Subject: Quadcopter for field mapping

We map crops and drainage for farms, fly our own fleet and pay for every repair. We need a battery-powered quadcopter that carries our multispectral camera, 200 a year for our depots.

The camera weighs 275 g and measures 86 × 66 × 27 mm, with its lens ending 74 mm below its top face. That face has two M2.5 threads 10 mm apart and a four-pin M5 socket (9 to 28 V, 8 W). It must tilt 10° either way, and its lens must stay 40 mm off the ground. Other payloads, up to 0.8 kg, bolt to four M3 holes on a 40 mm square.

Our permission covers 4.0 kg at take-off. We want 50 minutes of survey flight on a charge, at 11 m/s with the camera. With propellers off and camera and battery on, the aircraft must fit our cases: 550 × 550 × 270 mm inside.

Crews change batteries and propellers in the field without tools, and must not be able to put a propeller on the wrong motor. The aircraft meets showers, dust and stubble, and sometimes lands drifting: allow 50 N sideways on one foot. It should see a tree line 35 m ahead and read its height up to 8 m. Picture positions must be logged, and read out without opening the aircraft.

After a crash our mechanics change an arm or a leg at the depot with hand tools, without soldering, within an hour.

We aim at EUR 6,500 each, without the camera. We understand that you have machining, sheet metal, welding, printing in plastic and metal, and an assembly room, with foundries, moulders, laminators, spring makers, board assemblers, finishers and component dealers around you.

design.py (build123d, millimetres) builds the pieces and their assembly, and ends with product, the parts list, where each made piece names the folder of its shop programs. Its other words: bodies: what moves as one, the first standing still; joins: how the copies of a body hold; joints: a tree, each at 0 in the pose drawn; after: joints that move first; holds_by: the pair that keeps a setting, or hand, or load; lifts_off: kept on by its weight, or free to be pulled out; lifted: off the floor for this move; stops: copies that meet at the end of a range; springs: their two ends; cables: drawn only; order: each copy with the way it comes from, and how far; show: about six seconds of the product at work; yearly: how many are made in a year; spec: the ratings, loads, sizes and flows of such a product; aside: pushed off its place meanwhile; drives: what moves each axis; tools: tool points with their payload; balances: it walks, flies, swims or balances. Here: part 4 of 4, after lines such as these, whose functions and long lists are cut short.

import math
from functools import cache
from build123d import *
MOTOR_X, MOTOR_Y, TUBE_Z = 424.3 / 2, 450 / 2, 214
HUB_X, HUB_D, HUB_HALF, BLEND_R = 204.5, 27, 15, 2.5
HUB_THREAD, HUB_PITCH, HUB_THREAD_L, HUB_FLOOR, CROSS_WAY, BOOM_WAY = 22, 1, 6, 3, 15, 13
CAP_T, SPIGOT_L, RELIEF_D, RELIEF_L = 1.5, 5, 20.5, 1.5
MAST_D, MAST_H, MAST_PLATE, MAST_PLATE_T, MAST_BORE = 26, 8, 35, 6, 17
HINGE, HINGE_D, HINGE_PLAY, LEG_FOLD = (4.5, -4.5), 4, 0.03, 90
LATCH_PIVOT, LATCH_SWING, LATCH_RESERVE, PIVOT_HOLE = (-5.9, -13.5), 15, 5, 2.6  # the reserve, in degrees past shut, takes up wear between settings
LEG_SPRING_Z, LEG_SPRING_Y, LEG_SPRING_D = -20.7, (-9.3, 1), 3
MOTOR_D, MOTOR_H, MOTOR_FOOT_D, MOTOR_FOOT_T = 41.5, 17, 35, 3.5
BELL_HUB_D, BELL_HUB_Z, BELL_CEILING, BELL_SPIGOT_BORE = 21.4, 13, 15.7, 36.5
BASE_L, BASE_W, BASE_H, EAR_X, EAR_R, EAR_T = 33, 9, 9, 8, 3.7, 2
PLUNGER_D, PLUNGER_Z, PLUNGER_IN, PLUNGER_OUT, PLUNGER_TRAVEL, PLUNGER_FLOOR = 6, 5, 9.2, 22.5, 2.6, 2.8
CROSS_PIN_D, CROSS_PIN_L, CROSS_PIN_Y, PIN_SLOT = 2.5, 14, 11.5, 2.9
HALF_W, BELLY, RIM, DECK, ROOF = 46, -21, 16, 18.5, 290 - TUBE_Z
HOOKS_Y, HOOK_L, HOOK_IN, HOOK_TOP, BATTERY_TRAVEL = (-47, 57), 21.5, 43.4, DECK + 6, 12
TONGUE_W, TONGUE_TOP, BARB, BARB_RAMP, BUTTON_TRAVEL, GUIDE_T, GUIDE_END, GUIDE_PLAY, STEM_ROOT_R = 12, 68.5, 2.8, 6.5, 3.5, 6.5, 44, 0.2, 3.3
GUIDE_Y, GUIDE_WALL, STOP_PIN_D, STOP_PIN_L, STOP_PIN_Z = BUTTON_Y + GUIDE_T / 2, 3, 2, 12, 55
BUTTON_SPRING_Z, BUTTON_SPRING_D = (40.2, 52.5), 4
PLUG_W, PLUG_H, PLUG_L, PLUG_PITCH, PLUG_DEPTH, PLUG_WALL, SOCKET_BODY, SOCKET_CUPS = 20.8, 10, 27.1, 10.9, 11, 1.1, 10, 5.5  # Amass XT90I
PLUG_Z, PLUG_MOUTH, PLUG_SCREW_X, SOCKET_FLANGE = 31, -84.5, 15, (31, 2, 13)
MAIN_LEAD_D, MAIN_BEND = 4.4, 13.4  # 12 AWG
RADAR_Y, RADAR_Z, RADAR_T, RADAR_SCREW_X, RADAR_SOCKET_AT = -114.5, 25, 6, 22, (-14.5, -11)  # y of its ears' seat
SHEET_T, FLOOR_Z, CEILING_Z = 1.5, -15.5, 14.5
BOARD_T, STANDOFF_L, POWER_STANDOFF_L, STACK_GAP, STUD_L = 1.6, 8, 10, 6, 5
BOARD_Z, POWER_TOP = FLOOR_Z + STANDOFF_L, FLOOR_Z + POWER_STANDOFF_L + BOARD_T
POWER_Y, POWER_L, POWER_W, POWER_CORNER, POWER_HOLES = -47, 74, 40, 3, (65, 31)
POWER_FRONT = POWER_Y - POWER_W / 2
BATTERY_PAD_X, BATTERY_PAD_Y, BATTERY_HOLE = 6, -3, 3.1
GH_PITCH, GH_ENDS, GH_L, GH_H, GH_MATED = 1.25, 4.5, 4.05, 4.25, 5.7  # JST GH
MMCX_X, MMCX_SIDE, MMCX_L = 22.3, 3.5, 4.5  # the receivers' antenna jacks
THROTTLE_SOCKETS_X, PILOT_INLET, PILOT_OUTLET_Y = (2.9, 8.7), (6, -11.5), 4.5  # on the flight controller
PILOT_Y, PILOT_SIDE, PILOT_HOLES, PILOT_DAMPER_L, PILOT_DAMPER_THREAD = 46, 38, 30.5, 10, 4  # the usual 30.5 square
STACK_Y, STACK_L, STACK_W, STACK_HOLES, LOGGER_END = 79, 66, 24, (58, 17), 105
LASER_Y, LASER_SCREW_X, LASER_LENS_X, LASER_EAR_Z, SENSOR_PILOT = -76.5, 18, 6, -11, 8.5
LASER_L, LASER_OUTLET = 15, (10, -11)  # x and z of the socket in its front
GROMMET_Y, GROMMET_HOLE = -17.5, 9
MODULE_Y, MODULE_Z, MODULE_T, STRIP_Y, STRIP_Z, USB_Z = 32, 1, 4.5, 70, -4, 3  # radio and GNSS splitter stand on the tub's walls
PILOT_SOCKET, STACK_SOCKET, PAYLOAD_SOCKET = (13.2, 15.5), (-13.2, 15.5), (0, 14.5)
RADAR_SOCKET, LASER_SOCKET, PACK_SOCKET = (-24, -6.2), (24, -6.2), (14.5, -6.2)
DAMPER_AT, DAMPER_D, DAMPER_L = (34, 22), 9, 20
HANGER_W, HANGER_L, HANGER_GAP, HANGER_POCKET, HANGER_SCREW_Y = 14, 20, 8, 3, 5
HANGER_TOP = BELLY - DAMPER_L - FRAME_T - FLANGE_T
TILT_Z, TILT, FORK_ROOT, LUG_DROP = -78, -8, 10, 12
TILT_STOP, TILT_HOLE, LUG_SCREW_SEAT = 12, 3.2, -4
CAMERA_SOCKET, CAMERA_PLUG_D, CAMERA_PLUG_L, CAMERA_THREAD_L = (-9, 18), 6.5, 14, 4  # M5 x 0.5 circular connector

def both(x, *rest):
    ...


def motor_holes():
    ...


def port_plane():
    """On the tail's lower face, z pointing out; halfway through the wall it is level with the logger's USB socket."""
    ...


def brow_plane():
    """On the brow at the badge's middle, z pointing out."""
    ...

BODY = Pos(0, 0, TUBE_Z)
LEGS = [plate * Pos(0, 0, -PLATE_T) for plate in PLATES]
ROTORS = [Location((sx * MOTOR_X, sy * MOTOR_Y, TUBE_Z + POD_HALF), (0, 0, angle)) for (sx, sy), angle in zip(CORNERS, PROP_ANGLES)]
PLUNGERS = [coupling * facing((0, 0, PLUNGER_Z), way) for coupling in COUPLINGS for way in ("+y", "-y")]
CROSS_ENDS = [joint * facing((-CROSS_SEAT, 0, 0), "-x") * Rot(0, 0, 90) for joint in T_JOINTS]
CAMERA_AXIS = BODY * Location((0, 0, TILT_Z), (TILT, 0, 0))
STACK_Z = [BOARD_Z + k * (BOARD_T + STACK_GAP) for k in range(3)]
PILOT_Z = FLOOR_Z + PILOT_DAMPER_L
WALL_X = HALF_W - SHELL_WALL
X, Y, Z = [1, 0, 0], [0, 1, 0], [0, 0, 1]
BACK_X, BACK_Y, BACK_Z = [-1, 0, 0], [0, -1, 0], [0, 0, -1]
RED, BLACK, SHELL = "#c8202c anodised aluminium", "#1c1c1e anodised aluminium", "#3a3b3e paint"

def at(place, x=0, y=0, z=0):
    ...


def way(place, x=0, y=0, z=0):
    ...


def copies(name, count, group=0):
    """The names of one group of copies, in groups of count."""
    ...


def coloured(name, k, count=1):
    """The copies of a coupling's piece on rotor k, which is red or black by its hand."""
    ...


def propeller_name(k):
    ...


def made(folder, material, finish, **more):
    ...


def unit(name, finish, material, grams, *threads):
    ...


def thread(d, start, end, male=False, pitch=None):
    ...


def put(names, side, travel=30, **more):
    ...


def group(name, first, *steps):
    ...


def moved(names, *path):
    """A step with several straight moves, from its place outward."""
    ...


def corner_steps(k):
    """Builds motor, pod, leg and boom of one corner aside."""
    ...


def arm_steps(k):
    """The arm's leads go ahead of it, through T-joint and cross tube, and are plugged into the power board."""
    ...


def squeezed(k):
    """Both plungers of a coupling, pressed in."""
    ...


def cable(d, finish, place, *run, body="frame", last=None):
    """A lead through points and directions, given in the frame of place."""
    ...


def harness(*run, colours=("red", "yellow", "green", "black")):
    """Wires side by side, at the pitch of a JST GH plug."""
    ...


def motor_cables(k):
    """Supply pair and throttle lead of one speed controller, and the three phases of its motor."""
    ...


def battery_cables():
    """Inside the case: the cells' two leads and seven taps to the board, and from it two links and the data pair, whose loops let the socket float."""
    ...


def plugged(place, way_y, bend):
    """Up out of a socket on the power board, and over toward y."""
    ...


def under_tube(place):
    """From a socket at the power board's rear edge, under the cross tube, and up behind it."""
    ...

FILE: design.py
def power_cables():
    """All that starts at the power board, but for the motors' supply."""
    plug_y, plug_z, pad_y, high = PLUG_MOUTH - PLUG_L + 4, PLUG_Z - PLUG_H / 2, POWER_Y + BATTERY_PAD_Y, POWER_TOP + MAIN_BEND
    (inlet_x, inlet_y), inlet_z, mated = (PILOT_INLET[0], PILOT_Y + PILOT_INLET[1]), PILOT_Z + BOARD_T, POWER_TOP + GH_MATED
    radar_x, laser_x, over, (outlet_x, outlet_z) = RADAR_SOCKET[0], LASER_SOCKET[0], mated + 6, LASER_OUTLET
    loop_x, loop_z, loop_top, (up_y, down_y) = RADAR_SOCKET_AT[0], RADAR_Z + RADAR_SOCKET_AT[1], 48, (-101.5, -108.5)
    (camera_x, camera_y), camera_top, socket_y = CAMERA_SOCKET, at(CAMERA_AXIS, *CAMERA_SOCKET, CAMERA_PLUG_L - LUG_DROP), POWER_Y + PAYLOAD_SOCKET[1]
    aslant = (camera_x, camera_y - GROMMET_Y, 0)
    return [
        *[cable(MAIN_LEAD_D, colour, BODY, ((s * PLUG_PITCH / 2, plug_y, plug_z), BACK_Z), ((s * PLUG_PITCH / 2, plug_y, high + MAIN_BEND), BACK_Z),
                ((s * PLUG_PITCH / 2, plug_y + MAIN_BEND, high), Y), ((s * BATTERY_PAD_X, pad_y - MAIN_BEND, high), Y), ((s * BATTERY_PAD_X, pad_y, POWER_TOP), BACK_Z))
          for s, colour in ((1, "red rubber"), (-1, "black rubber"))],
        *harness(*plugged(PACK_SOCKET, -1, 3.5), ((0, POWER_FRONT - 18, mated + 3.5), BACK_Y), ((0, plug_y + 8, mated + 3.5), BACK_Y), ((0, plug_y, mated + 11.5), Z),
                 ((0, plug_y, plug_z), Z), colours=("yellow", "green")),
        *harness(*under_tube(PILOT_SOCKET), ((inlet_x + 2, inlet_y - 3.5, mated + 3.5), (-1, 2, 0)), ((inlet_x, inlet_y, mated), BACK_Z), ((inlet_x, inlet_y, inlet_z + 1), BACK_Z),
                 colours=("red", "yellow", "green", "blue", "white", "black")),
        *harness(*under_tube(STACK_SOCKET), ((STACK_SOCKET[0], STACK_Y - STACK_W / 2 + 3, STACK_Z[1] + BOARD_T + GH_H / 2), Y)),
        # The radar's lead has a loop, so that it is plugged in with the nose held 60 away
        *harness(*plugged(RADAR_SOCKET, -1, 6), ((radar_x, up_y + 9.5, over), BACK_Y), ((radar_x, up_y + 3.5, over + 6), Z), ((radar_x + 2, up_y, RADAR_Z), (1, 0, 3)),
                 ((loop_x, up_y, loop_top), Z), ((loop_x, (up_y + down_y) / 2, loop_top + (up_y - down_y) / 2), BACK_Y), ((loop_x, down_y, loop_top), BACK_Z),
                 ((loop_x, down_y, loop_z + 4), BACK_Z), ((loop_x, down_y - 4, loop_z), BACK_Y), ((loop_x, RADAR_Y, loop_z), BACK_Y)),
        *harness(*plugged(LASER_SOCKET, -1, 6), ((laser_x, LASER_Y - 16, over), BACK_Y), ((laser_x - 4, LASER_Y - 25.5, (over + outlet_z) / 2), (-1, 0, -2)),
                 ((outlet_x + 2, LASER_Y - 16, outlet_z), (-1, 2, 0)), ((outlet_x, LASER_Y - LASER_L / 2 + 3, outlet_z), Y)),
        cable(2.5, "black rubber", BODY, ((0, socket_y, POWER_TOP), Z), ((0, socket_y, 4), Z), ((0, (socket_y + GROMMET_Y) / 2, 4 + (GROMMET_Y - socket_y) / 2), Y),
              ((0, GROMMET_Y, 4), BACK_Z), ((0, GROMMET_Y, BELLY - 2), BACK_Z), ((camera_x / 4, GROMMET_Y + 9, BELLY - 11), aslant),
              ((camera_x * 3 / 4, camera_y - 10, BELLY - 11), aslant),
              ((camera_x, camera_y - 1, BELLY - 20), BACK_Z), ((camera_x, camera_y + 2, TILT_Z + 18), BACK_Z),
              ((camera_top[0], camera_top[1], camera_top[2] - TUBE_Z), way(CAMERA_AXIS, z=-1)), last="camera")]


def signal_cables():
    """Flight controller to radio and both receivers, and the coaxes; all are plugged in from above, before the deck goes on."""
    pilot_x, pilot_z, jack_y, strip_x, face = PILOT_SIDE / 2 - 3, PILOT_Z + BOARD_T + GH_H / 2, STACK_Y - STACK_W / 2 + 3, WALL_X - 0.6, WALL_X - MODULE_T
    (low, high), (low_jack, high_jack) = ([z + BOARD_T + size / 2 for z in STACK_Z[::2]] for size in (GH_H, MMCX_SIDE))
    fore, aft, strip_y, bend, side_x = PILOT_Y - PILOT_OUTLET_Y, PILOT_Y + PILOT_OUTLET_Y, STRIP_Y - 21, 5.5, STACK_L / 2 + 7.5

    def into_receiver(z):
        return [((side_x, STACK_Y - bend, z), Y), ((side_x - bend, STACK_Y, z), BACK_X), ((STACK_L / 2 - 3, STACK_Y, z), BACK_X)]

    return [
        cable(1.8, "grey rubber", BODY, ((pilot_x, aft, pilot_z), X), ((side_x - bend, aft, pilot_z), X), ((side_x, aft + bend, pilot_z), Y), *into_receiver(low)),
        cable(1.8, "grey rubber", BODY, ((pilot_x, fore, pilot_z), X), ((26, fore, pilot_z), X), ((33, fore + 7, 2), (0, 2, 1)), *into_receiver(high)),
        cable(1.8, "grey rubber", BODY, ((-pilot_x, fore, pilot_z), BACK_X), ((-face, MODULE_Y + 1, MODULE_Z - 6), BACK_X)),
        cable(1.1, "grey rubber", BODY, ((-face - 1.5, MODULE_Y + 11, STRIP_Z), Y), ((-strip_x, strip_y + 4, STRIP_Z), (-1, 2, 0))),
        cable(1.1, "grey rubber", BODY, ((-face, MODULE_Y + 8, 8), X), ((26, MODULE_Y + 8, 8), X), ((36, strip_y - 3, 1.5), (1, 0.5, -2)), ((strip_x, strip_y - 2, STRIP_Z), X)),
        cable(1.1, "brown rubber", BODY, ((face, MODULE_Y + 4, low_jack), BACK_X), ((MMCX_X + bend, MODULE_Y + 4, low_jack), BACK_X), ((MMCX_X, MODULE_Y + 4 + bend, low_jack), Y),
              ((MMCX_X, jack_y, low_jack), Y)),
        cable(1.1, "brown rubber", BODY, ((face, MODULE_Y + 3, 7), BACK_X), ((MMCX_X + bend, MODULE_Y + 3, high_jack), BACK_X), ((MMCX_X, MODULE_Y + 3 + bend, high_jack), Y),
              ((MMCX_X, jack_y, high_jack), Y)),
        cable(1.8, "brown rubber", BODY, ((face, MODULE_Y - 3, 8), BACK_X), ((4, MODULE_Y - 3, 8), BACK_X), ((-2, MODULE_Y - 9, 8), BACK_Y), ((-2, 12, 3.9), BACK_Y),
              ((-2, 8, 3.9), BACK_Y), ((-10, 0, 6.5), BACK_X), ((-HUB_X / 2, 0, 5), BACK_X), ((8 - HUB_X, 0, 5), BACK_X), ((-HUB_X, 0, 13), Z),
              ((-HUB_X, 0, HUB_HALF + MAST_H + MAST_PLATE_T - 7), Z))]


AL, AL7075, BRASS, LAMINATE, SPRING_WIRE = "aluminium 6061-T6", "aluminium 7075-T6", "brass C360", "phenolic laminate", "stainless steel 304"
MOTOR = "brushless outrunner motor 3506, balanced, 380 rpm/V, 26 V 16 A 400 W, four M3 on a 25 circle"
MOTOR_PARTS = ("Motor base", "Stator", "Motor shaft", "Bell", "Magnet ring")
CAMERA = "multispectral mapping camera 9-28 V 8 W"
DARK_SCREW = {"finish": "blackened steel"}
FOUR = range(4)

product = {
    "name": "H-frame survey quadcopter",
    "yearly": 200,
    "balances": True,
    "pieces": {
        "Tub": made("tub", "PA12", SHELL),
        "Trim": made("trim", "PA12", "#d4d6d8 paint"),
        "Nose": made("nose", "PA12", SHELL),
        "Badge": made("badge", "aluminium 5052-H32", "aluminium"),
        "Bulkhead": made("bulkhead", "PA12", "dark grey plastic"),
        "Port cover": made("port_cover", "rubber EPDM", "black rubber"),
        "Battery latch": made("battery_latch", AL, "aluminium"),
        "Latch spring": made("latch_spring", SPRING_WIRE, "stainless steel"),
        "Battery tray": made("battery_tray", "PA12", SHELL),
        "Battery lid": made("battery_lid", "PA12", SHELL),
        "Lower plate": made("lower_plate", LAMINATE, "black plastic"),
        "Upper plate": made("upper_plate", LAMINATE, "black plastic"),
        "Saddle": made("saddle", AL, BLACK),
        "Saddle cap": made("saddle_cap", AL, BLACK),
        "Power board": made("power_board", "FR4", "green plastic"),
        "Plug keeper": made("plug_keeper", "PA12", "dark grey plastic"),
        # The sleeves are anodised before they are bonded in carbon
        "Cross sleeve": made("cross_sleeve", AL, BLACK),
        "Clamp sleeve": made("clamp_sleeve", AL, BLACK),
        "Boom sleeve": made("boom_sleeve", AL, BLACK),
        "Collar": made("collar", AL, RED),
        "T-joint": made("t_joint", AL, BLACK, threads=[thread(HUB_THREAD, (0, 0, HUB_HALF), (0, 0, HUB_HALF - HUB_THREAD_L), pitch=HUB_PITCH)]),
        "Joint cap": made("joint_cap", AL, BLACK, threads=[thread(HUB_THREAD, (0, 0, -RELIEF_L), (0, 0, -SPIGOT_L), True, HUB_PITCH)]),
        "Antenna base": made("antenna_base", AL, BLACK, threads=[thread(HUB_THREAD, (0, 0, -RELIEF_L), (0, 0, -SPIGOT_L), True, HUB_PITCH)]),
        "Pod": made("pod", AL, BLACK),
        "Pod plate": made("pod_plate", AL, RED),
        "Hinge block": made("hinge_block", AL7075, BLACK),
        "Knuckle": made("knuckle", AL7075, BLACK),
        "Leg latch": made("leg_latch", AL7075, RED),
        "Latch bush": made("latch_bush", BRASS, "brass"),
        "Leg spring": made("leg_spring", SPRING_WIRE, "stainless steel"),
        "Foot": made("foot", "rubber EPDM", "black rubber"),
        "Black coupling base": made("black_coupling_base", AL7075, BLACK),
        "Red coupling base": made("red_coupling_base", AL7075, RED),
        "Black plunger": made("plunger", AL7075, BLACK),
        "Red plunger": made("plunger", AL7075, RED),
        "Black propeller seat": made("black_propeller_seat", AL7075, BLACK),
        "Red propeller seat": made("red_propeller_seat", AL7075, RED),
        "Plunger spring": made("plunger_spring", SPRING_WIRE, "stainless steel"),
        "Clamp plate": made("clamp_plate", AL7075, "aluminium"),
        "Payload frame": made("payload_frame", LAMINATE, "black plastic"),
        "Payload flange": made("payload_flange", AL, BLACK),
        "Hanger": made("hanger", AL, BLACK),
        "Camera lug": made("camera_lug", AL, BLACK),

        # The carbon tubes are stock sizes, cut and drilled to drawing by their supplier
        "Cross tube": unit("roll-wrapped carbon tube 25 x 23, cut to 380, slotted and drilled", "#232325 plastic", "carbon fibre", 43),
        "Boom": unit("roll-wrapped carbon tube 16 x 14, cut to 187 and drilled", "#232325 plastic", "carbon fibre", 14),
        "Leg": unit("carbon tube 8 x 6, cut to 171", "#19191a plastic", "carbon fibre", 6),
        "Motor base": unit(MOTOR, BLACK, "aluminium", 14, *[thread(3, (x, y, 0), (x, y, MOTOR_FOOT_T)) for x, y in motor_holes()]),
        "Stator": unit(MOTOR, "copper", "copper", 36),
        "Motor shaft": unit(MOTOR, "stainless steel", "stainless steel", 2),
        "Bell": unit(MOTOR, BLACK, "aluminium", 8, *[thread(3, (x, 0, MOTOR_H), (x, 0, BELL_HUB_Z)) for x, in both(EAR_X)]),
        "Magnet ring": unit(MOTOR, "blackened steel", "steel", 20),
        "Propeller CW": unit("carbon composite propeller 15 x 5, clockwise, balanced, 4 pilot and two M3 at 12", "#2c2d30 plastic", "carbon fibre", 21),
        "Propeller CCW": unit("carbon composite propeller 15 x 5, anticlockwise, balanced, 4 pilot and two M3 at 12", "#2c2d30 plastic", "carbon fibre", 21),
        "Speed controller": unit("brushless speed controller 30 V 30 A, current limit set to 16 A, round 25, coated, with thermal pad and solder pads", "blue plastic", "FR4", 8),
        "Supply plug": unit("Amass XT30U-M plug, polarised, 15 A, 30 A peak, sleeved", "yellow plastic", "PA6", 1),
        "Motor socket": unit("Amass XT30PW-F right-angle board socket, polarised, 15 A, 30 A peak", "yellow plastic", "PA6", 1.2),
        "Flight controller": unit("flight controller 5 V 2 W with IMU, barometer and compass, 30.5 mounting", "black plastic", "FR4", 22),
        "Receiver": unit("four-constellation PPK GNSS receiver board 5 V 1.5 W, JST GH data socket, MMCX jack", "green plastic", "FR4", 18),
        "Logger": unit("position logger board 5 V 1 W with 16 GB card, micro USB port and status LEDs", "green plastic", "FR4", 16),
        "Radio": unit("2.4 GHz control and telemetry radio module 5 V 2 W", "steel", "FR4", 9),
        "Radio antenna": unit("2.4 GHz adhesive strip antenna", "black plastic", "FR4", 1),
        "Antenna": unit("helix GNSS antenna, 50 ohm SMA", "#2a2b2e plastic", "ABS", 20),
        "Splitter": unit("two-way GNSS antenna splitter 1.1 to 1.7 GHz, 50 ohm, with DC pass", "steel", "FR4", 4),
        "Radar": unit("millimetre-wave radar module 5 V 1.5 W, 2 to 40 m, CAN", "black plastic", "ABS", 18),
        "Rangefinder": unit("laser rangefinder module 5 V 0.7 W, 10 m, CAN", "black plastic", "ABS", 6),
        "Cells": unit("lithium polymer battery pack 6S 22.8 V 12000 mAh, shrink-wrapped, with a 7-wire balance lead", "#4a4b4f plastic", "lithium polymer", 1340),
        **{name: unit("self-adhesive EVA foam strip 7 x 7, cut to 126", "black rubber", "foam", 0.6) for name in ("Top pad", "Side pad")},
        "Protection board": unit("6S lithium flight pack management board 100 A: balancing, charge protection, thermistor, CAN telemetry, 150 A fuse, no discharge cut-off, coated",
                                 "green plastic", "FR4", 22),
        "Battery socket": unit("XT90I panel socket 90 A with two signal contacts", "yellow plastic", "PA6", 10),
        "Battery plug": unit("XT90I right-angle panel plug 90 A with two signal contacts", "yellow plastic", "PA6", 11,
                             *[thread(2.5, (x, 0, 0), (x, -3.5, 0)) for x, in both(PLUG_SCREW_X)]),
        "Camera": unit(CAMERA, "#2e2f31 plastic", "ABS", 275, *[thread(2.5, (0, y, 0), (0, y, -6)) for y, in both(HANGER_SCREW_Y)],
                       thread(5, (*CAMERA_SOCKET, 0), (*CAMERA_SOCKET, -CAMERA_THREAD_L - 1), pitch=0.5)),
        "Camera plug": unit("M5 circular plug, 4 pins, keyed, 60 V 1 A", "black plastic", "PA6", 2, thread(5, (0, 0, 0), (0, 0, -CAMERA_THREAD_L), True, 0.5)),
        "Camera button": unit(CAMERA, "aluminium", "aluminium", 0.2),
        "Payload damper": unit("silicone bobbin mount 9 x 20, M3 inserts", "black rubber", "silicone", 2.5, thread(3, (0, 0, 0), (0, 0, 6)),
                               thread(3, (0, 0, DAMPER_L), (0, 0, DAMPER_L - 6))),
        "Controller damper": unit("silicone bobbin mount 6.5 x 10, M3 inserts", "blue rubber", "silicone", 0.9, thread(3, (0, 0, 0), (0, 0, PILOT_DAMPER_THREAD)),
                                  thread(3, (0, 0, PILOT_DAMPER_L), (0, 0, PILOT_DAMPER_L - PILOT_DAMPER_THREAD))),
        "Grommet": unit("split rubber grommet for a 9 hole, 2.8 bore", "black rubber", "rubber", 0.4),
        "Window edging": unit("nylon grommet edging, cut to line a 34 x 11 window", "black plastic", "PA6", 0.2),
        "Post": unit("hex standoff M3 x 30, aluminium", "aluminium", "aluminium", 1.3, thread(3, (0, 0, 0), (0, 0, CEILING_Z - FLOOR_Z))),
        "Standoff": unit("hex standoff M3 x 8, aluminium", "aluminium", "aluminium", 0.3, thread(3, (0, 0, 0), (0, 0, STANDOFF_L))),
        "Power standoff": unit("hex standoff M3 x 10, aluminium", "aluminium", "aluminium", 0.4, thread(3, (0, 0, 0), (0, 0, POWER_STANDOFF_L))),
        "Stack standoff": unit("hex standoff M3 x 6 with a stud of 5, aluminium", "aluminium", "aluminium", 0.4, thread(3, (0, 0, STACK_GAP), (0, 0, 1.5)),
                               thread(3, (0, 0, 0), (0, 0, -STUD_L), True)),
        "Cross pin": {"bought": "ISO2338 2.5x14"},
        "Hub dowel": {"bought": "ISO2338 4x14"},
        "Hinge pin": {"bought": "ISO2338 4x12"},
        "Cross key": {"bought": "ISO2338 2x6"},
        "Boom key": {"bought": "ISO2338 2x6"},
        "Locating pin": {"bought": "ISO2338 2x4"},
        "Latch pin": {"bought": "ISO2338 2x12"},
        **{name: {"bought": "INSERT M2.5x4"} for name in ("Nose insert", "Chin insert", "Tub insert")},
        **{name: {"bought": size, "finish": "stainless steel"} for size, names in {
            "ISO7380 M3x5": ("Standoff screw", "Board screw", "Flange screw"), "ISO7380 M3x8": ("Keeper screw",), "ISO7380 M3x10": ("Belly screw",), "ISO4026 M3x4": ("Stop screw",),
            "ISO7380 M3x6": ("Cross screw", "Boom screw", "Chassis screw", "Deck screw", "Ear screw", "Frame screw"),
            "ISO4762 M2x4": ("Collar screw",), "ISO4762 M2x5": ("Controller screw",), "ISO4762 M2.5x12": ("Chin screw", "Lug screw"), "ISO4762 M3x16": ("Clamp screw",),
            "ISO10642 M2x6": ("Plate screw",), "ISO10642 M2.5x6": ("Plug screw",), "ISO10642 M2.5x8": ("Bulkhead screw", "Trim screw"),
            "ISO10642 M3x6": ("Motor screw",), "ISO10642 M3x8": ("Hanger screw",), "ISO10642 M3x10": ("Foot screw", "Propeller screw"),
            "TAPPING 2.2x6.5": ("Protection screw",), "TAPPING 2.2x9.5": ("Radar screw", "Rangefinder screw", "Case screw")}.items() for name in names},
        # The hinge block's screws carry the leg's side load: alloy steel of class 10.9, zinc-plated and baked, not the shells' stainless ones
        "Block screw": {"bought": "ISO10642 M2.5x8", "finish": "zinc steel"},
        "Latch screw": {"bought": "ISO7380 M2.5x12", **DARK_SCREW},
        "Tilt screw": {"bought": "ISO7380 M3x14", **DARK_SCREW},
        "Antenna screw": {"bought": "ISO7380 M2.5x6", **DARK_SCREW}},
    "bodies": {
        "frame": ["Cross tube-1"],
        **{f"rotor {k + 1}": [f"Bell-{k + 1}", f"Motor shaft-{k + 1}", f"Magnet ring-{k + 1}",
                              *coloured("coupling base", k), *copies("Ear screw", 2, k), *copies("Plunger spring", 2, k),
                              *coloured("propeller seat", k), f"Hub dowel-{k + 1}", propeller_name(k), f"Clamp plate-{k + 1}", *copies("Propeller screw", 2, k)] for k in FOUR},
        **{f"plunger {j + 1}": [coloured("plunger", j // 2, 2)[j % 2], f"Cross pin-{j + 1}"] for j in range(8)},
        **{f"leg {n}": [f"{name}-{n}" for name in ("Knuckle", "Leg", "Foot", "Hinge pin", "Latch screw", "Latch bush", "Leg spring")] for n in range(1, 5)},
        **{f"leg latch {n}": [f"Leg latch-{n}"] for n in range(1, 5)},
        "battery": ["Battery tray-1", "Battery lid-1", "Cells-1", "Protection board-1", "Battery socket-1", *copies("Top pad", 2), *copies("Side pad", 2), *copies("Case screw", 4),
                    *copies("Protection screw", 2)],
        "battery latch": ["Battery latch-1"],
        "camera": ["Camera lug-1", "Camera-1", "Camera button-1", "Camera plug-1", *copies("Lug screw", 2)]},
    # Every screw in metal and both M22 threads are also set with medium threadlocker, which has no join of its own
    "joins": [
        ["Badge-1", "Nose-1", "glue"], ["Latch pin-1", "Bulkhead-1", "glue"], ["Port cover-1", "Tub-1", "snap"],
        # These three are on foam tape, like the strip antennas
        ["Radio-1", "Tub-1", "glue"], ["Splitter-1", "Tub-1", "glue"], ["Cells-1", "Battery tray-1", "glue"],
        *[[name, "Battery lid-1", "glue"] for name in copies("Top pad", 2) + copies("Side pad", 2)],
        # The knurled inserts are melted in with a hot tip
        *[[name, "Nose-1", "press"] for name in copies("Nose insert", 4) + copies("Chin insert", 2)],
        *[[name, "Tub-1", "press"] for name in copies("Tub insert", 8)],
        # The clamp screws take 0.8 N m: 1.3 kN each, which is 45 MPa in tube and sleeve and 80 MPa in the cap's crown
        *[join for n in (1, 2) for join in ([f"Radio antenna-{n}", "Tub-1", "glue"], [f"Cross sleeve-{n}", "Cross tube-1", "glue"], [f"Clamp sleeve-{n}", "Cross tube-1", "glue"],
                                            [f"Cross key-{n}", f"Cross sleeve-{n}", "press"], [f"Window edging-{n}", "Cross tube-1", "glue"],
                                            [f"Locating pin-{n}", f"Saddle cap-{n}", "press"], [f"Saddle cap-{n}", "Cross tube-1", "clamp"])],
        *[join for j in range(8) for join in ([f"Boom sleeve-{j + 1}", f"Boom-{j // 2 + 1}", "glue"], [f"Boom key-{j + 1}", f"Boom sleeve-{j + 1}", "press"],
                                              [f"Cross pin-{j + 1}", coloured("plunger", j // 2, 2)[j % 2], "press"])],
        # The plugs' sprung pins grip in their sockets over 5.5, and the keeper lets them back by 0.3
        *[join for n in range(1, 5) for join in ([f"Motor socket-{n}", "Power board-1", "solder"], [f"Supply plug-{n}", f"Motor socket-{n}", "press"])],
        *[join for n in range(1, 5) for join in ([f"Hub dowel-{n}", coloured("propeller seat", n - 1)[0], "press"], [f"Hinge pin-{n}", f"Knuckle-{n}", "press"],
                                                 [f"Leg-{n}", f"Knuckle-{n}", "glue"], [f"Foot-{n}", f"Leg-{n}", "press"])]],
    "joints": [
        *[{"name": f"rotor {k + 1}", "type": "hinge", "on": "frame", "moves": f"rotor {k + 1}", "at": at(ROTORS[k]), "axis": Z} for k in FOUR],
        *[{"name": f"plunger {j + 1}", "type": "slide", "on": f"rotor {j // 2 + 1}", "moves": f"plunger {j + 1}", "at": at(PLUNGERS[j], z=CROSS_PIN_Y),
           "axis": way(PLUNGERS[j], z=-1), "range": [0, PLUNGER_TRAVEL]} for j in range(8)],
        # Down, the latch locks the leg: 60 N across the foot is 1.2 kN on the hook, 350 MPa in its neck. Folded, its detent holds 55 N mm or more, four times the leg's weight
        # With the thumb pad parallel to the leg, the stop screws are run down on the cheeks: the hook then has its 1.6 of overlap and its reserve, however the parts scatter
        *[{"name": f"leg {k + 1}", "type": "hinge", "on": "frame", "moves": f"leg {k + 1}", "at": at(LEGS[k], 0, *HINGE), "axis": way(LEGS[k], x=1), "range": [0, LEG_FOLD],
           "after": {f"leg latch {k + 1}": LATCH_SWING}, "lifted": True, "holds_by": [f"Leg latch-{k + 1}", f"Hinge block-{k + 1}"]} for k in FOUR],
        *[{"name": f"leg latch {k + 1}", "type": "hinge", "on": f"leg {k + 1}", "moves": f"leg latch {k + 1}", "at": at(LEGS[k], 0, *LATCH_PIVOT), "axis": way(LEGS[k], x=1),
           "range": [0, LATCH_SWING]} for k in FOUR],
        {"name": "battery latch", "type": "slide", "on": "frame", "moves": "battery latch", "at": at(BODY, 0, GUIDE_Y, STOP_PIN_Z), "axis": BACK_Z, "range": [0, BUTTON_TRAVEL]},
        # It lifts off only at the rear end of its travel; further forward the trim's hooks hold it down
        {"name": "battery", "type": "slide", "on": "frame", "moves": "battery", "at": at(BODY, z=DECK), "axis": Y, "range": [0, BATTERY_TRAVEL],
         "after": {"battery latch": BUTTON_TRAVEL}, "lifts_off": True},
        {"name": "camera tilt", "type": "hinge", "on": "frame", "moves": "camera", "at": at(CAMERA_AXIS), "axis": X, "range": [-TILT_STOP - TILT, TILT_STOP - TILT],
         "holds_by": ["Hanger-1", "Camera lug-1"]}],
    "stops": [
        *[{"joint": f"plunger {j + 1}", "at": end, "between": [f"Cross pin-{j + 1}", coloured(name, j // 2)[0]]}
          for j in range(8) for end, name in ((0, "propeller seat"), (PLUNGER_TRAVEL, "coupling base"))],
        *[{"joint": f"leg {n}", "at": end, "between": [f"Knuckle-{n}", name]} for n in range(1, 5) for end, name in ((0, f"Stop screw-{2 * n}"), (LEG_FOLD, f"Pod plate-{n}"))],
        *[{"joint": f"leg latch {n}", "at": end, "between": [f"Leg latch-{n}", f"{name}-{n}"]} for n in range(1, 5) for end, name in ((0, "Hinge block"), (LATCH_SWING, "Knuckle"))],
        *[{"joint": "battery latch", "at": end, "between": ["Battery latch-1", "Latch pin-1"]} for end in (0, BUTTON_TRAVEL)],
        {"joint": "battery", "at": 0, "between": ["Battery socket-1", "Battery plug-1"]},
        {"joint": "battery", "at": BATTERY_TRAVEL, "between": ["Battery tray-1", "Trim-1"]},
        *[{"joint": "camera tilt", "at": end - TILT, "between": ["Camera lug-1", "Hanger-1"]} for end in (-TILT_STOP, TILT_STOP)]],
    "springs": [
        *[{"copy": f"Plunger spring-{j + 1}", "from": [f"rotor {j // 2 + 1}", at(PLUNGERS[j], z=PLUNGER_FLOOR)],
           "to": [f"plunger {j + 1}", at(PLUNGERS[j], z=PLUNGER_IN)]} for j in range(8)],
        *[{"copy": f"Leg spring-{k + 1}", "from": [f"leg {k + 1}", at(LEGS[k], 0, LEG_SPRING_Y[1], LEG_SPRING_Z)],
           "to": [f"leg latch {k + 1}", at(LEGS[k], 0, LEG_SPRING_Y[0], LEG_SPRING_Z)]} for k in FOUR],
        {"copy": "Latch spring-1", "from": ["frame", at(BODY, 0, GUIDE_Y, BUTTON_SPRING_Z[0])], "to": ["battery latch", at(BODY, 0, GUIDE_Y, BUTTON_SPRING_Z[1])]}],
    # 380 rpm/V gives 0.025 N m per ampere: 0.25 N m at 10 A, 0.4 N m at 16 A.
    # A propeller lifts 9.8 N, its share of the 4 kg take-off limit, with 0.2 N m at 4550 rpm, and 20 N with 0.4 N m at 6500 rpm.
    "drives": [{"joint": f"rotor {n}", "by": [f"Stator-{n}", f"Magnet ring-{n}"], "rated": 0.25, "peak": 0.4, "speed": 6500 * 6, "brake": False} for n in range(1, 5)],
    "tools": [{"on": "Payload flange-1", "at": at(BODY, z=HANGER_TOP), "payload_kg": 0.8}],
    # Pack rail, 19.8 to 26.1 V, 18 A in hover; 65 A at most, for each speed controller is limited to 16 A: cells, management board (100 A, fused at 150 A),
    #   keyed XT90I pair, two 12 AWG leads, the power board's shunts.
    #   Nothing in the pack can switch the discharge off. Its board reads the seven cell taps and the thermistor, cuts off charging only, and reports each cell and
    #   the temperature on the CAN bus, by the XT90I's signal contacts and the power board; the flight controller returns home at 3.5 V on any cell, and lands at 3.3 V or 60 C.
    #   Each motor: a keyed XT30 on the power board, an 18 AWG pair through cross tube and boom to its 30 A speed controller, then three 18 AWG phases.
    #   Red runs from the XT30's flat end to the controller's plus pad on all four arms.
    #   No brake, no encoder: back-EMF.
    #   Camera: fused at 1 A on the power board, whose only JST PH socket it has, so that no 5 V lead fits; its lead carries the trigger, and ends in an M5 plug.
    # Rail 5 V A, 0.8 A of 3 A, from the power board: flight controller (six wires: supply, CAN pair, pack current, pack voltage, return), and from it radio and four throttle leads.
    # Rail 5 V B, 1.3 A of 3 A, from the power board: logger and both receivers (stacking header); radar and rangefinder, whose CAN bus runs through the power board.
    # Coax: GNSS antenna to the splitter and from it to each receiver, both of which have a lead to the flight controller; radio to both strip antennas.
    # Stop: the radio's motor-stop or a lost throttle signal cuts all four controllers; sliding the battery off isolates everything.
    # Camera, throttle, radio and receiver leads have several cores and are drawn as one; the small JST and coax plugs and the ties at the saddles aren't drawn
    "cables": [*battery_cables(), *power_cables(), *signal_cables(), *[lead for k in FOUR for lead in motor_cables(k)]],
    # Each arm is wired and run on the bench: phases, supply pair and throttle lead are soldered to its controller, the bare ends pass the boom's sleeves, and then get their plugs.
    # The power board gets its two leads with the XT90I on the bench too; nothing is soldered after that.
    # A cord draws an arm's plugs through T-joint (ways of 13 and 15, turning in the open hub), sleeves (15 and 18) and window (33 x 10): an XT30 passes a bore of 11.5.
    "order": [
        *[step for k in FOUR for step in corner_steps(k)],
        group("power board", "Power board-1", put(copies("Motor socket", 4), Z)),

        group("chassis", "Lower plate-1", put(copies("Saddle", 2) + copies("Post", 4), Z, 40), put(copies("Chassis screw", 8), BACK_Z),
              put(copies("Standoff", 4) + copies("Power standoff", 4) + copies("Controller damper", 4), Z, 40), put(copies("Standoff screw", 12), BACK_Z),
              put("@power board", Z, 40), put(["Flight controller-1", "Receiver-1"], Z, 40), put(copies("Stack standoff", 4), Z, 40), put("Logger-1", Z, 40),
              put(copies("Stack standoff", 4, 1), Z), put("Receiver-2", Z), put(copies("Board screw", 10), Z, 40)),
        group("cross tube", "Cross tube-1", put("Clamp sleeve-1", X, 180), put("Clamp sleeve-2", BACK_X, 180)),
        *[group(f"cap {n}", f"Saddle cap-{n}", put(f"Locating pin-{n}", Z)) for n in (1, 2)],
        group("bulkhead", "Bulkhead-1", put("Latch spring-1", Z, 50), put("Battery latch-1", Z, 40), put("Latch pin-1", BACK_Y)),
        group("nose", "Nose-1", put("Badge-1", list(brow_plane().z_dir)), put(copies("Nose insert", 4), Y), put(copies("Chin insert", 2), BACK_Z), put("Radar-1", Y, 50),
              put(copies("Radar screw", 2), Y, 50)),
        group("battery lid", "Battery lid-1", put(copies("Top pad", 2), BACK_Z, 50), moved("Side pad-1", (-5, 0, 0), (0, 0, -40)), moved("Side pad-2", (5, 0, 0), (0, 0, -40))),
        group("battery", "Battery tray-1", put("Battery socket-1", Z), put("Cells-1", Z, 60), put("Protection board-1", BACK_Y), put(copies("Protection screw", 2), BACK_Y),
              put("@battery lid", Z, 70), put(copies("Case screw", 4), BACK_Z)),
        group("camera", "Camera-1", put("Camera button-1", BACK_Y), put("Camera lug-1", way(CAMERA_AXIS, z=1)), put(copies("Lug screw", 2), way(CAMERA_AXIS, z=1))),
        group("payload mount", "Hanger-1", put("Payload flange-1", Z), put(copies("Hanger screw", 2), Z), put("Payload frame-1", Z), put(copies("Flange screw", 4), Z)),
        {"put": ["Tub-1"]},
        put(copies("Tub insert", 8), Z), put("Port cover-1", list(port_plane().z_dir)),
        *[moved(name, (side, 0, 0), (0, 0, 40))
          for name, side in (("Radio antenna-1", -10), ("Radio antenna-2", 10), ("Radio-1", 10), ("Splitter-1", -10), ("Collar-1", 10), ("Collar-2", -10))],
        put(copies("Collar screw", 2), BACK_X), put(copies("Collar screw", 2, 1), X),
        put("Rangefinder-1", Z, 50), put(copies("Rangefinder screw", 2), Z, 50), put("@chassis", Z, 50), put("Grommet-1", BACK_Z),
        put(copies("Payload damper", 4), BACK_Z), put(copies("Belly screw", 4), Z, 50),
        put("@cross tube", X, 260), *[moved(f"Window edging-{n}", (0, 6 * s, 0), (0, 0, 40)) for n, s in ((1, 1), (2, -1))],
        put("@cap 1", Z), put("@cap 2", Z), put(copies("Clamp screw", 4), Z),
        put("Cross sleeve-1", BACK_X), put("Cross sleeve-2", X), put(copies("Cross key", 2), BACK_Z), put("T-joint-1", BACK_X), put("T-joint-2", X),
        *[put(copies("Cross screw", 2, 2 * end + j), way(CROSS_ENDS[end], x=s)) for end in (0, 1) for j, s in enumerate((1, -1))],
        *[step for k in FOUR for step in arm_steps(k)],
        put("Plug keeper-1", Z), put(copies("Keeper screw", 2), Z),
        put("Joint cap-1", Z), put("Antenna base-1", Z), put("Antenna-1", Z), put(copies("Antenna screw", 4), Z, 45),
        put("Upper plate-1", Z), put(copies("Deck screw", 6), Z), put("Trim-1", Z), put(copies("Trim screw", 8), Z),
        # The XT90 waits on its leads ahead of the deck, and the trim is lowered over it; the nose comes last, and comes off alone
        put("@bulkhead", Z), put(copies("Foot screw", 2), Z, 70), put("Battery plug-1", BACK_Y), put(copies("Plug screw", 2), Y),
        put("@nose", BACK_Y, 50), put(copies("Bulkhead screw", 4), Y), put(copies("Chin screw", 2), BACK_Z, 40),
        put("@payload mount", BACK_Z), put(copies("Frame screw", 4), BACK_Z), put("@camera", BACK_Z), put("Tilt screw-1", X, 40),
        put("Camera plug-1", way(CAMERA_AXIS, z=1), 10),
        {**moved("@battery", (0, BATTERY_TRAVEL, 0), (0, 0, 2), (0, 5, 5), (0, 15, 0), (0, 0, 70)), "aside": {"Battery latch-1": [0, 0, -BUTTON_TRAVEL]}},
        *[put(f"@propeller {k + 1}", Z, aside=squeezed(k)) for k in FOUR]],
    "show": [
        {"move": {"camera tilt": -TILT}, "seconds": 0.8},
        *[{"move": {f"rotor {k + 1}": 360 * (turns if k % 2 else -turns) for k in FOUR}, "seconds": seconds, "steady": True} for turns, seconds in ((1, 1.2), (4, 1.5), (11, 2.5))]],
    "spec": {
        "size": [None, None, TUBE_Z + ROOF], "grams": 3210 + 275,  # with battery, plus the camera
        # In hover the shafts take 309 W: at 80 % and with 18 W of electronics that is 405 W, which empties the 274 Wh in 41 minutes.
        # At the survey speed of 11 m/s the rotors' induced power halves, and it draws 310 W. With climb and hover a survey averages 330 W:
        "volts": 22.8, "watts": 330, "run_hours": 0.83,
        "loads": [{"on": f"Clamp plate-{n}", "newtons": 20, "way": Z} for n in range(1, 5)] + [{"on": "Camera lug-1", "newtons": 8, "way": BACK_Z}]}}
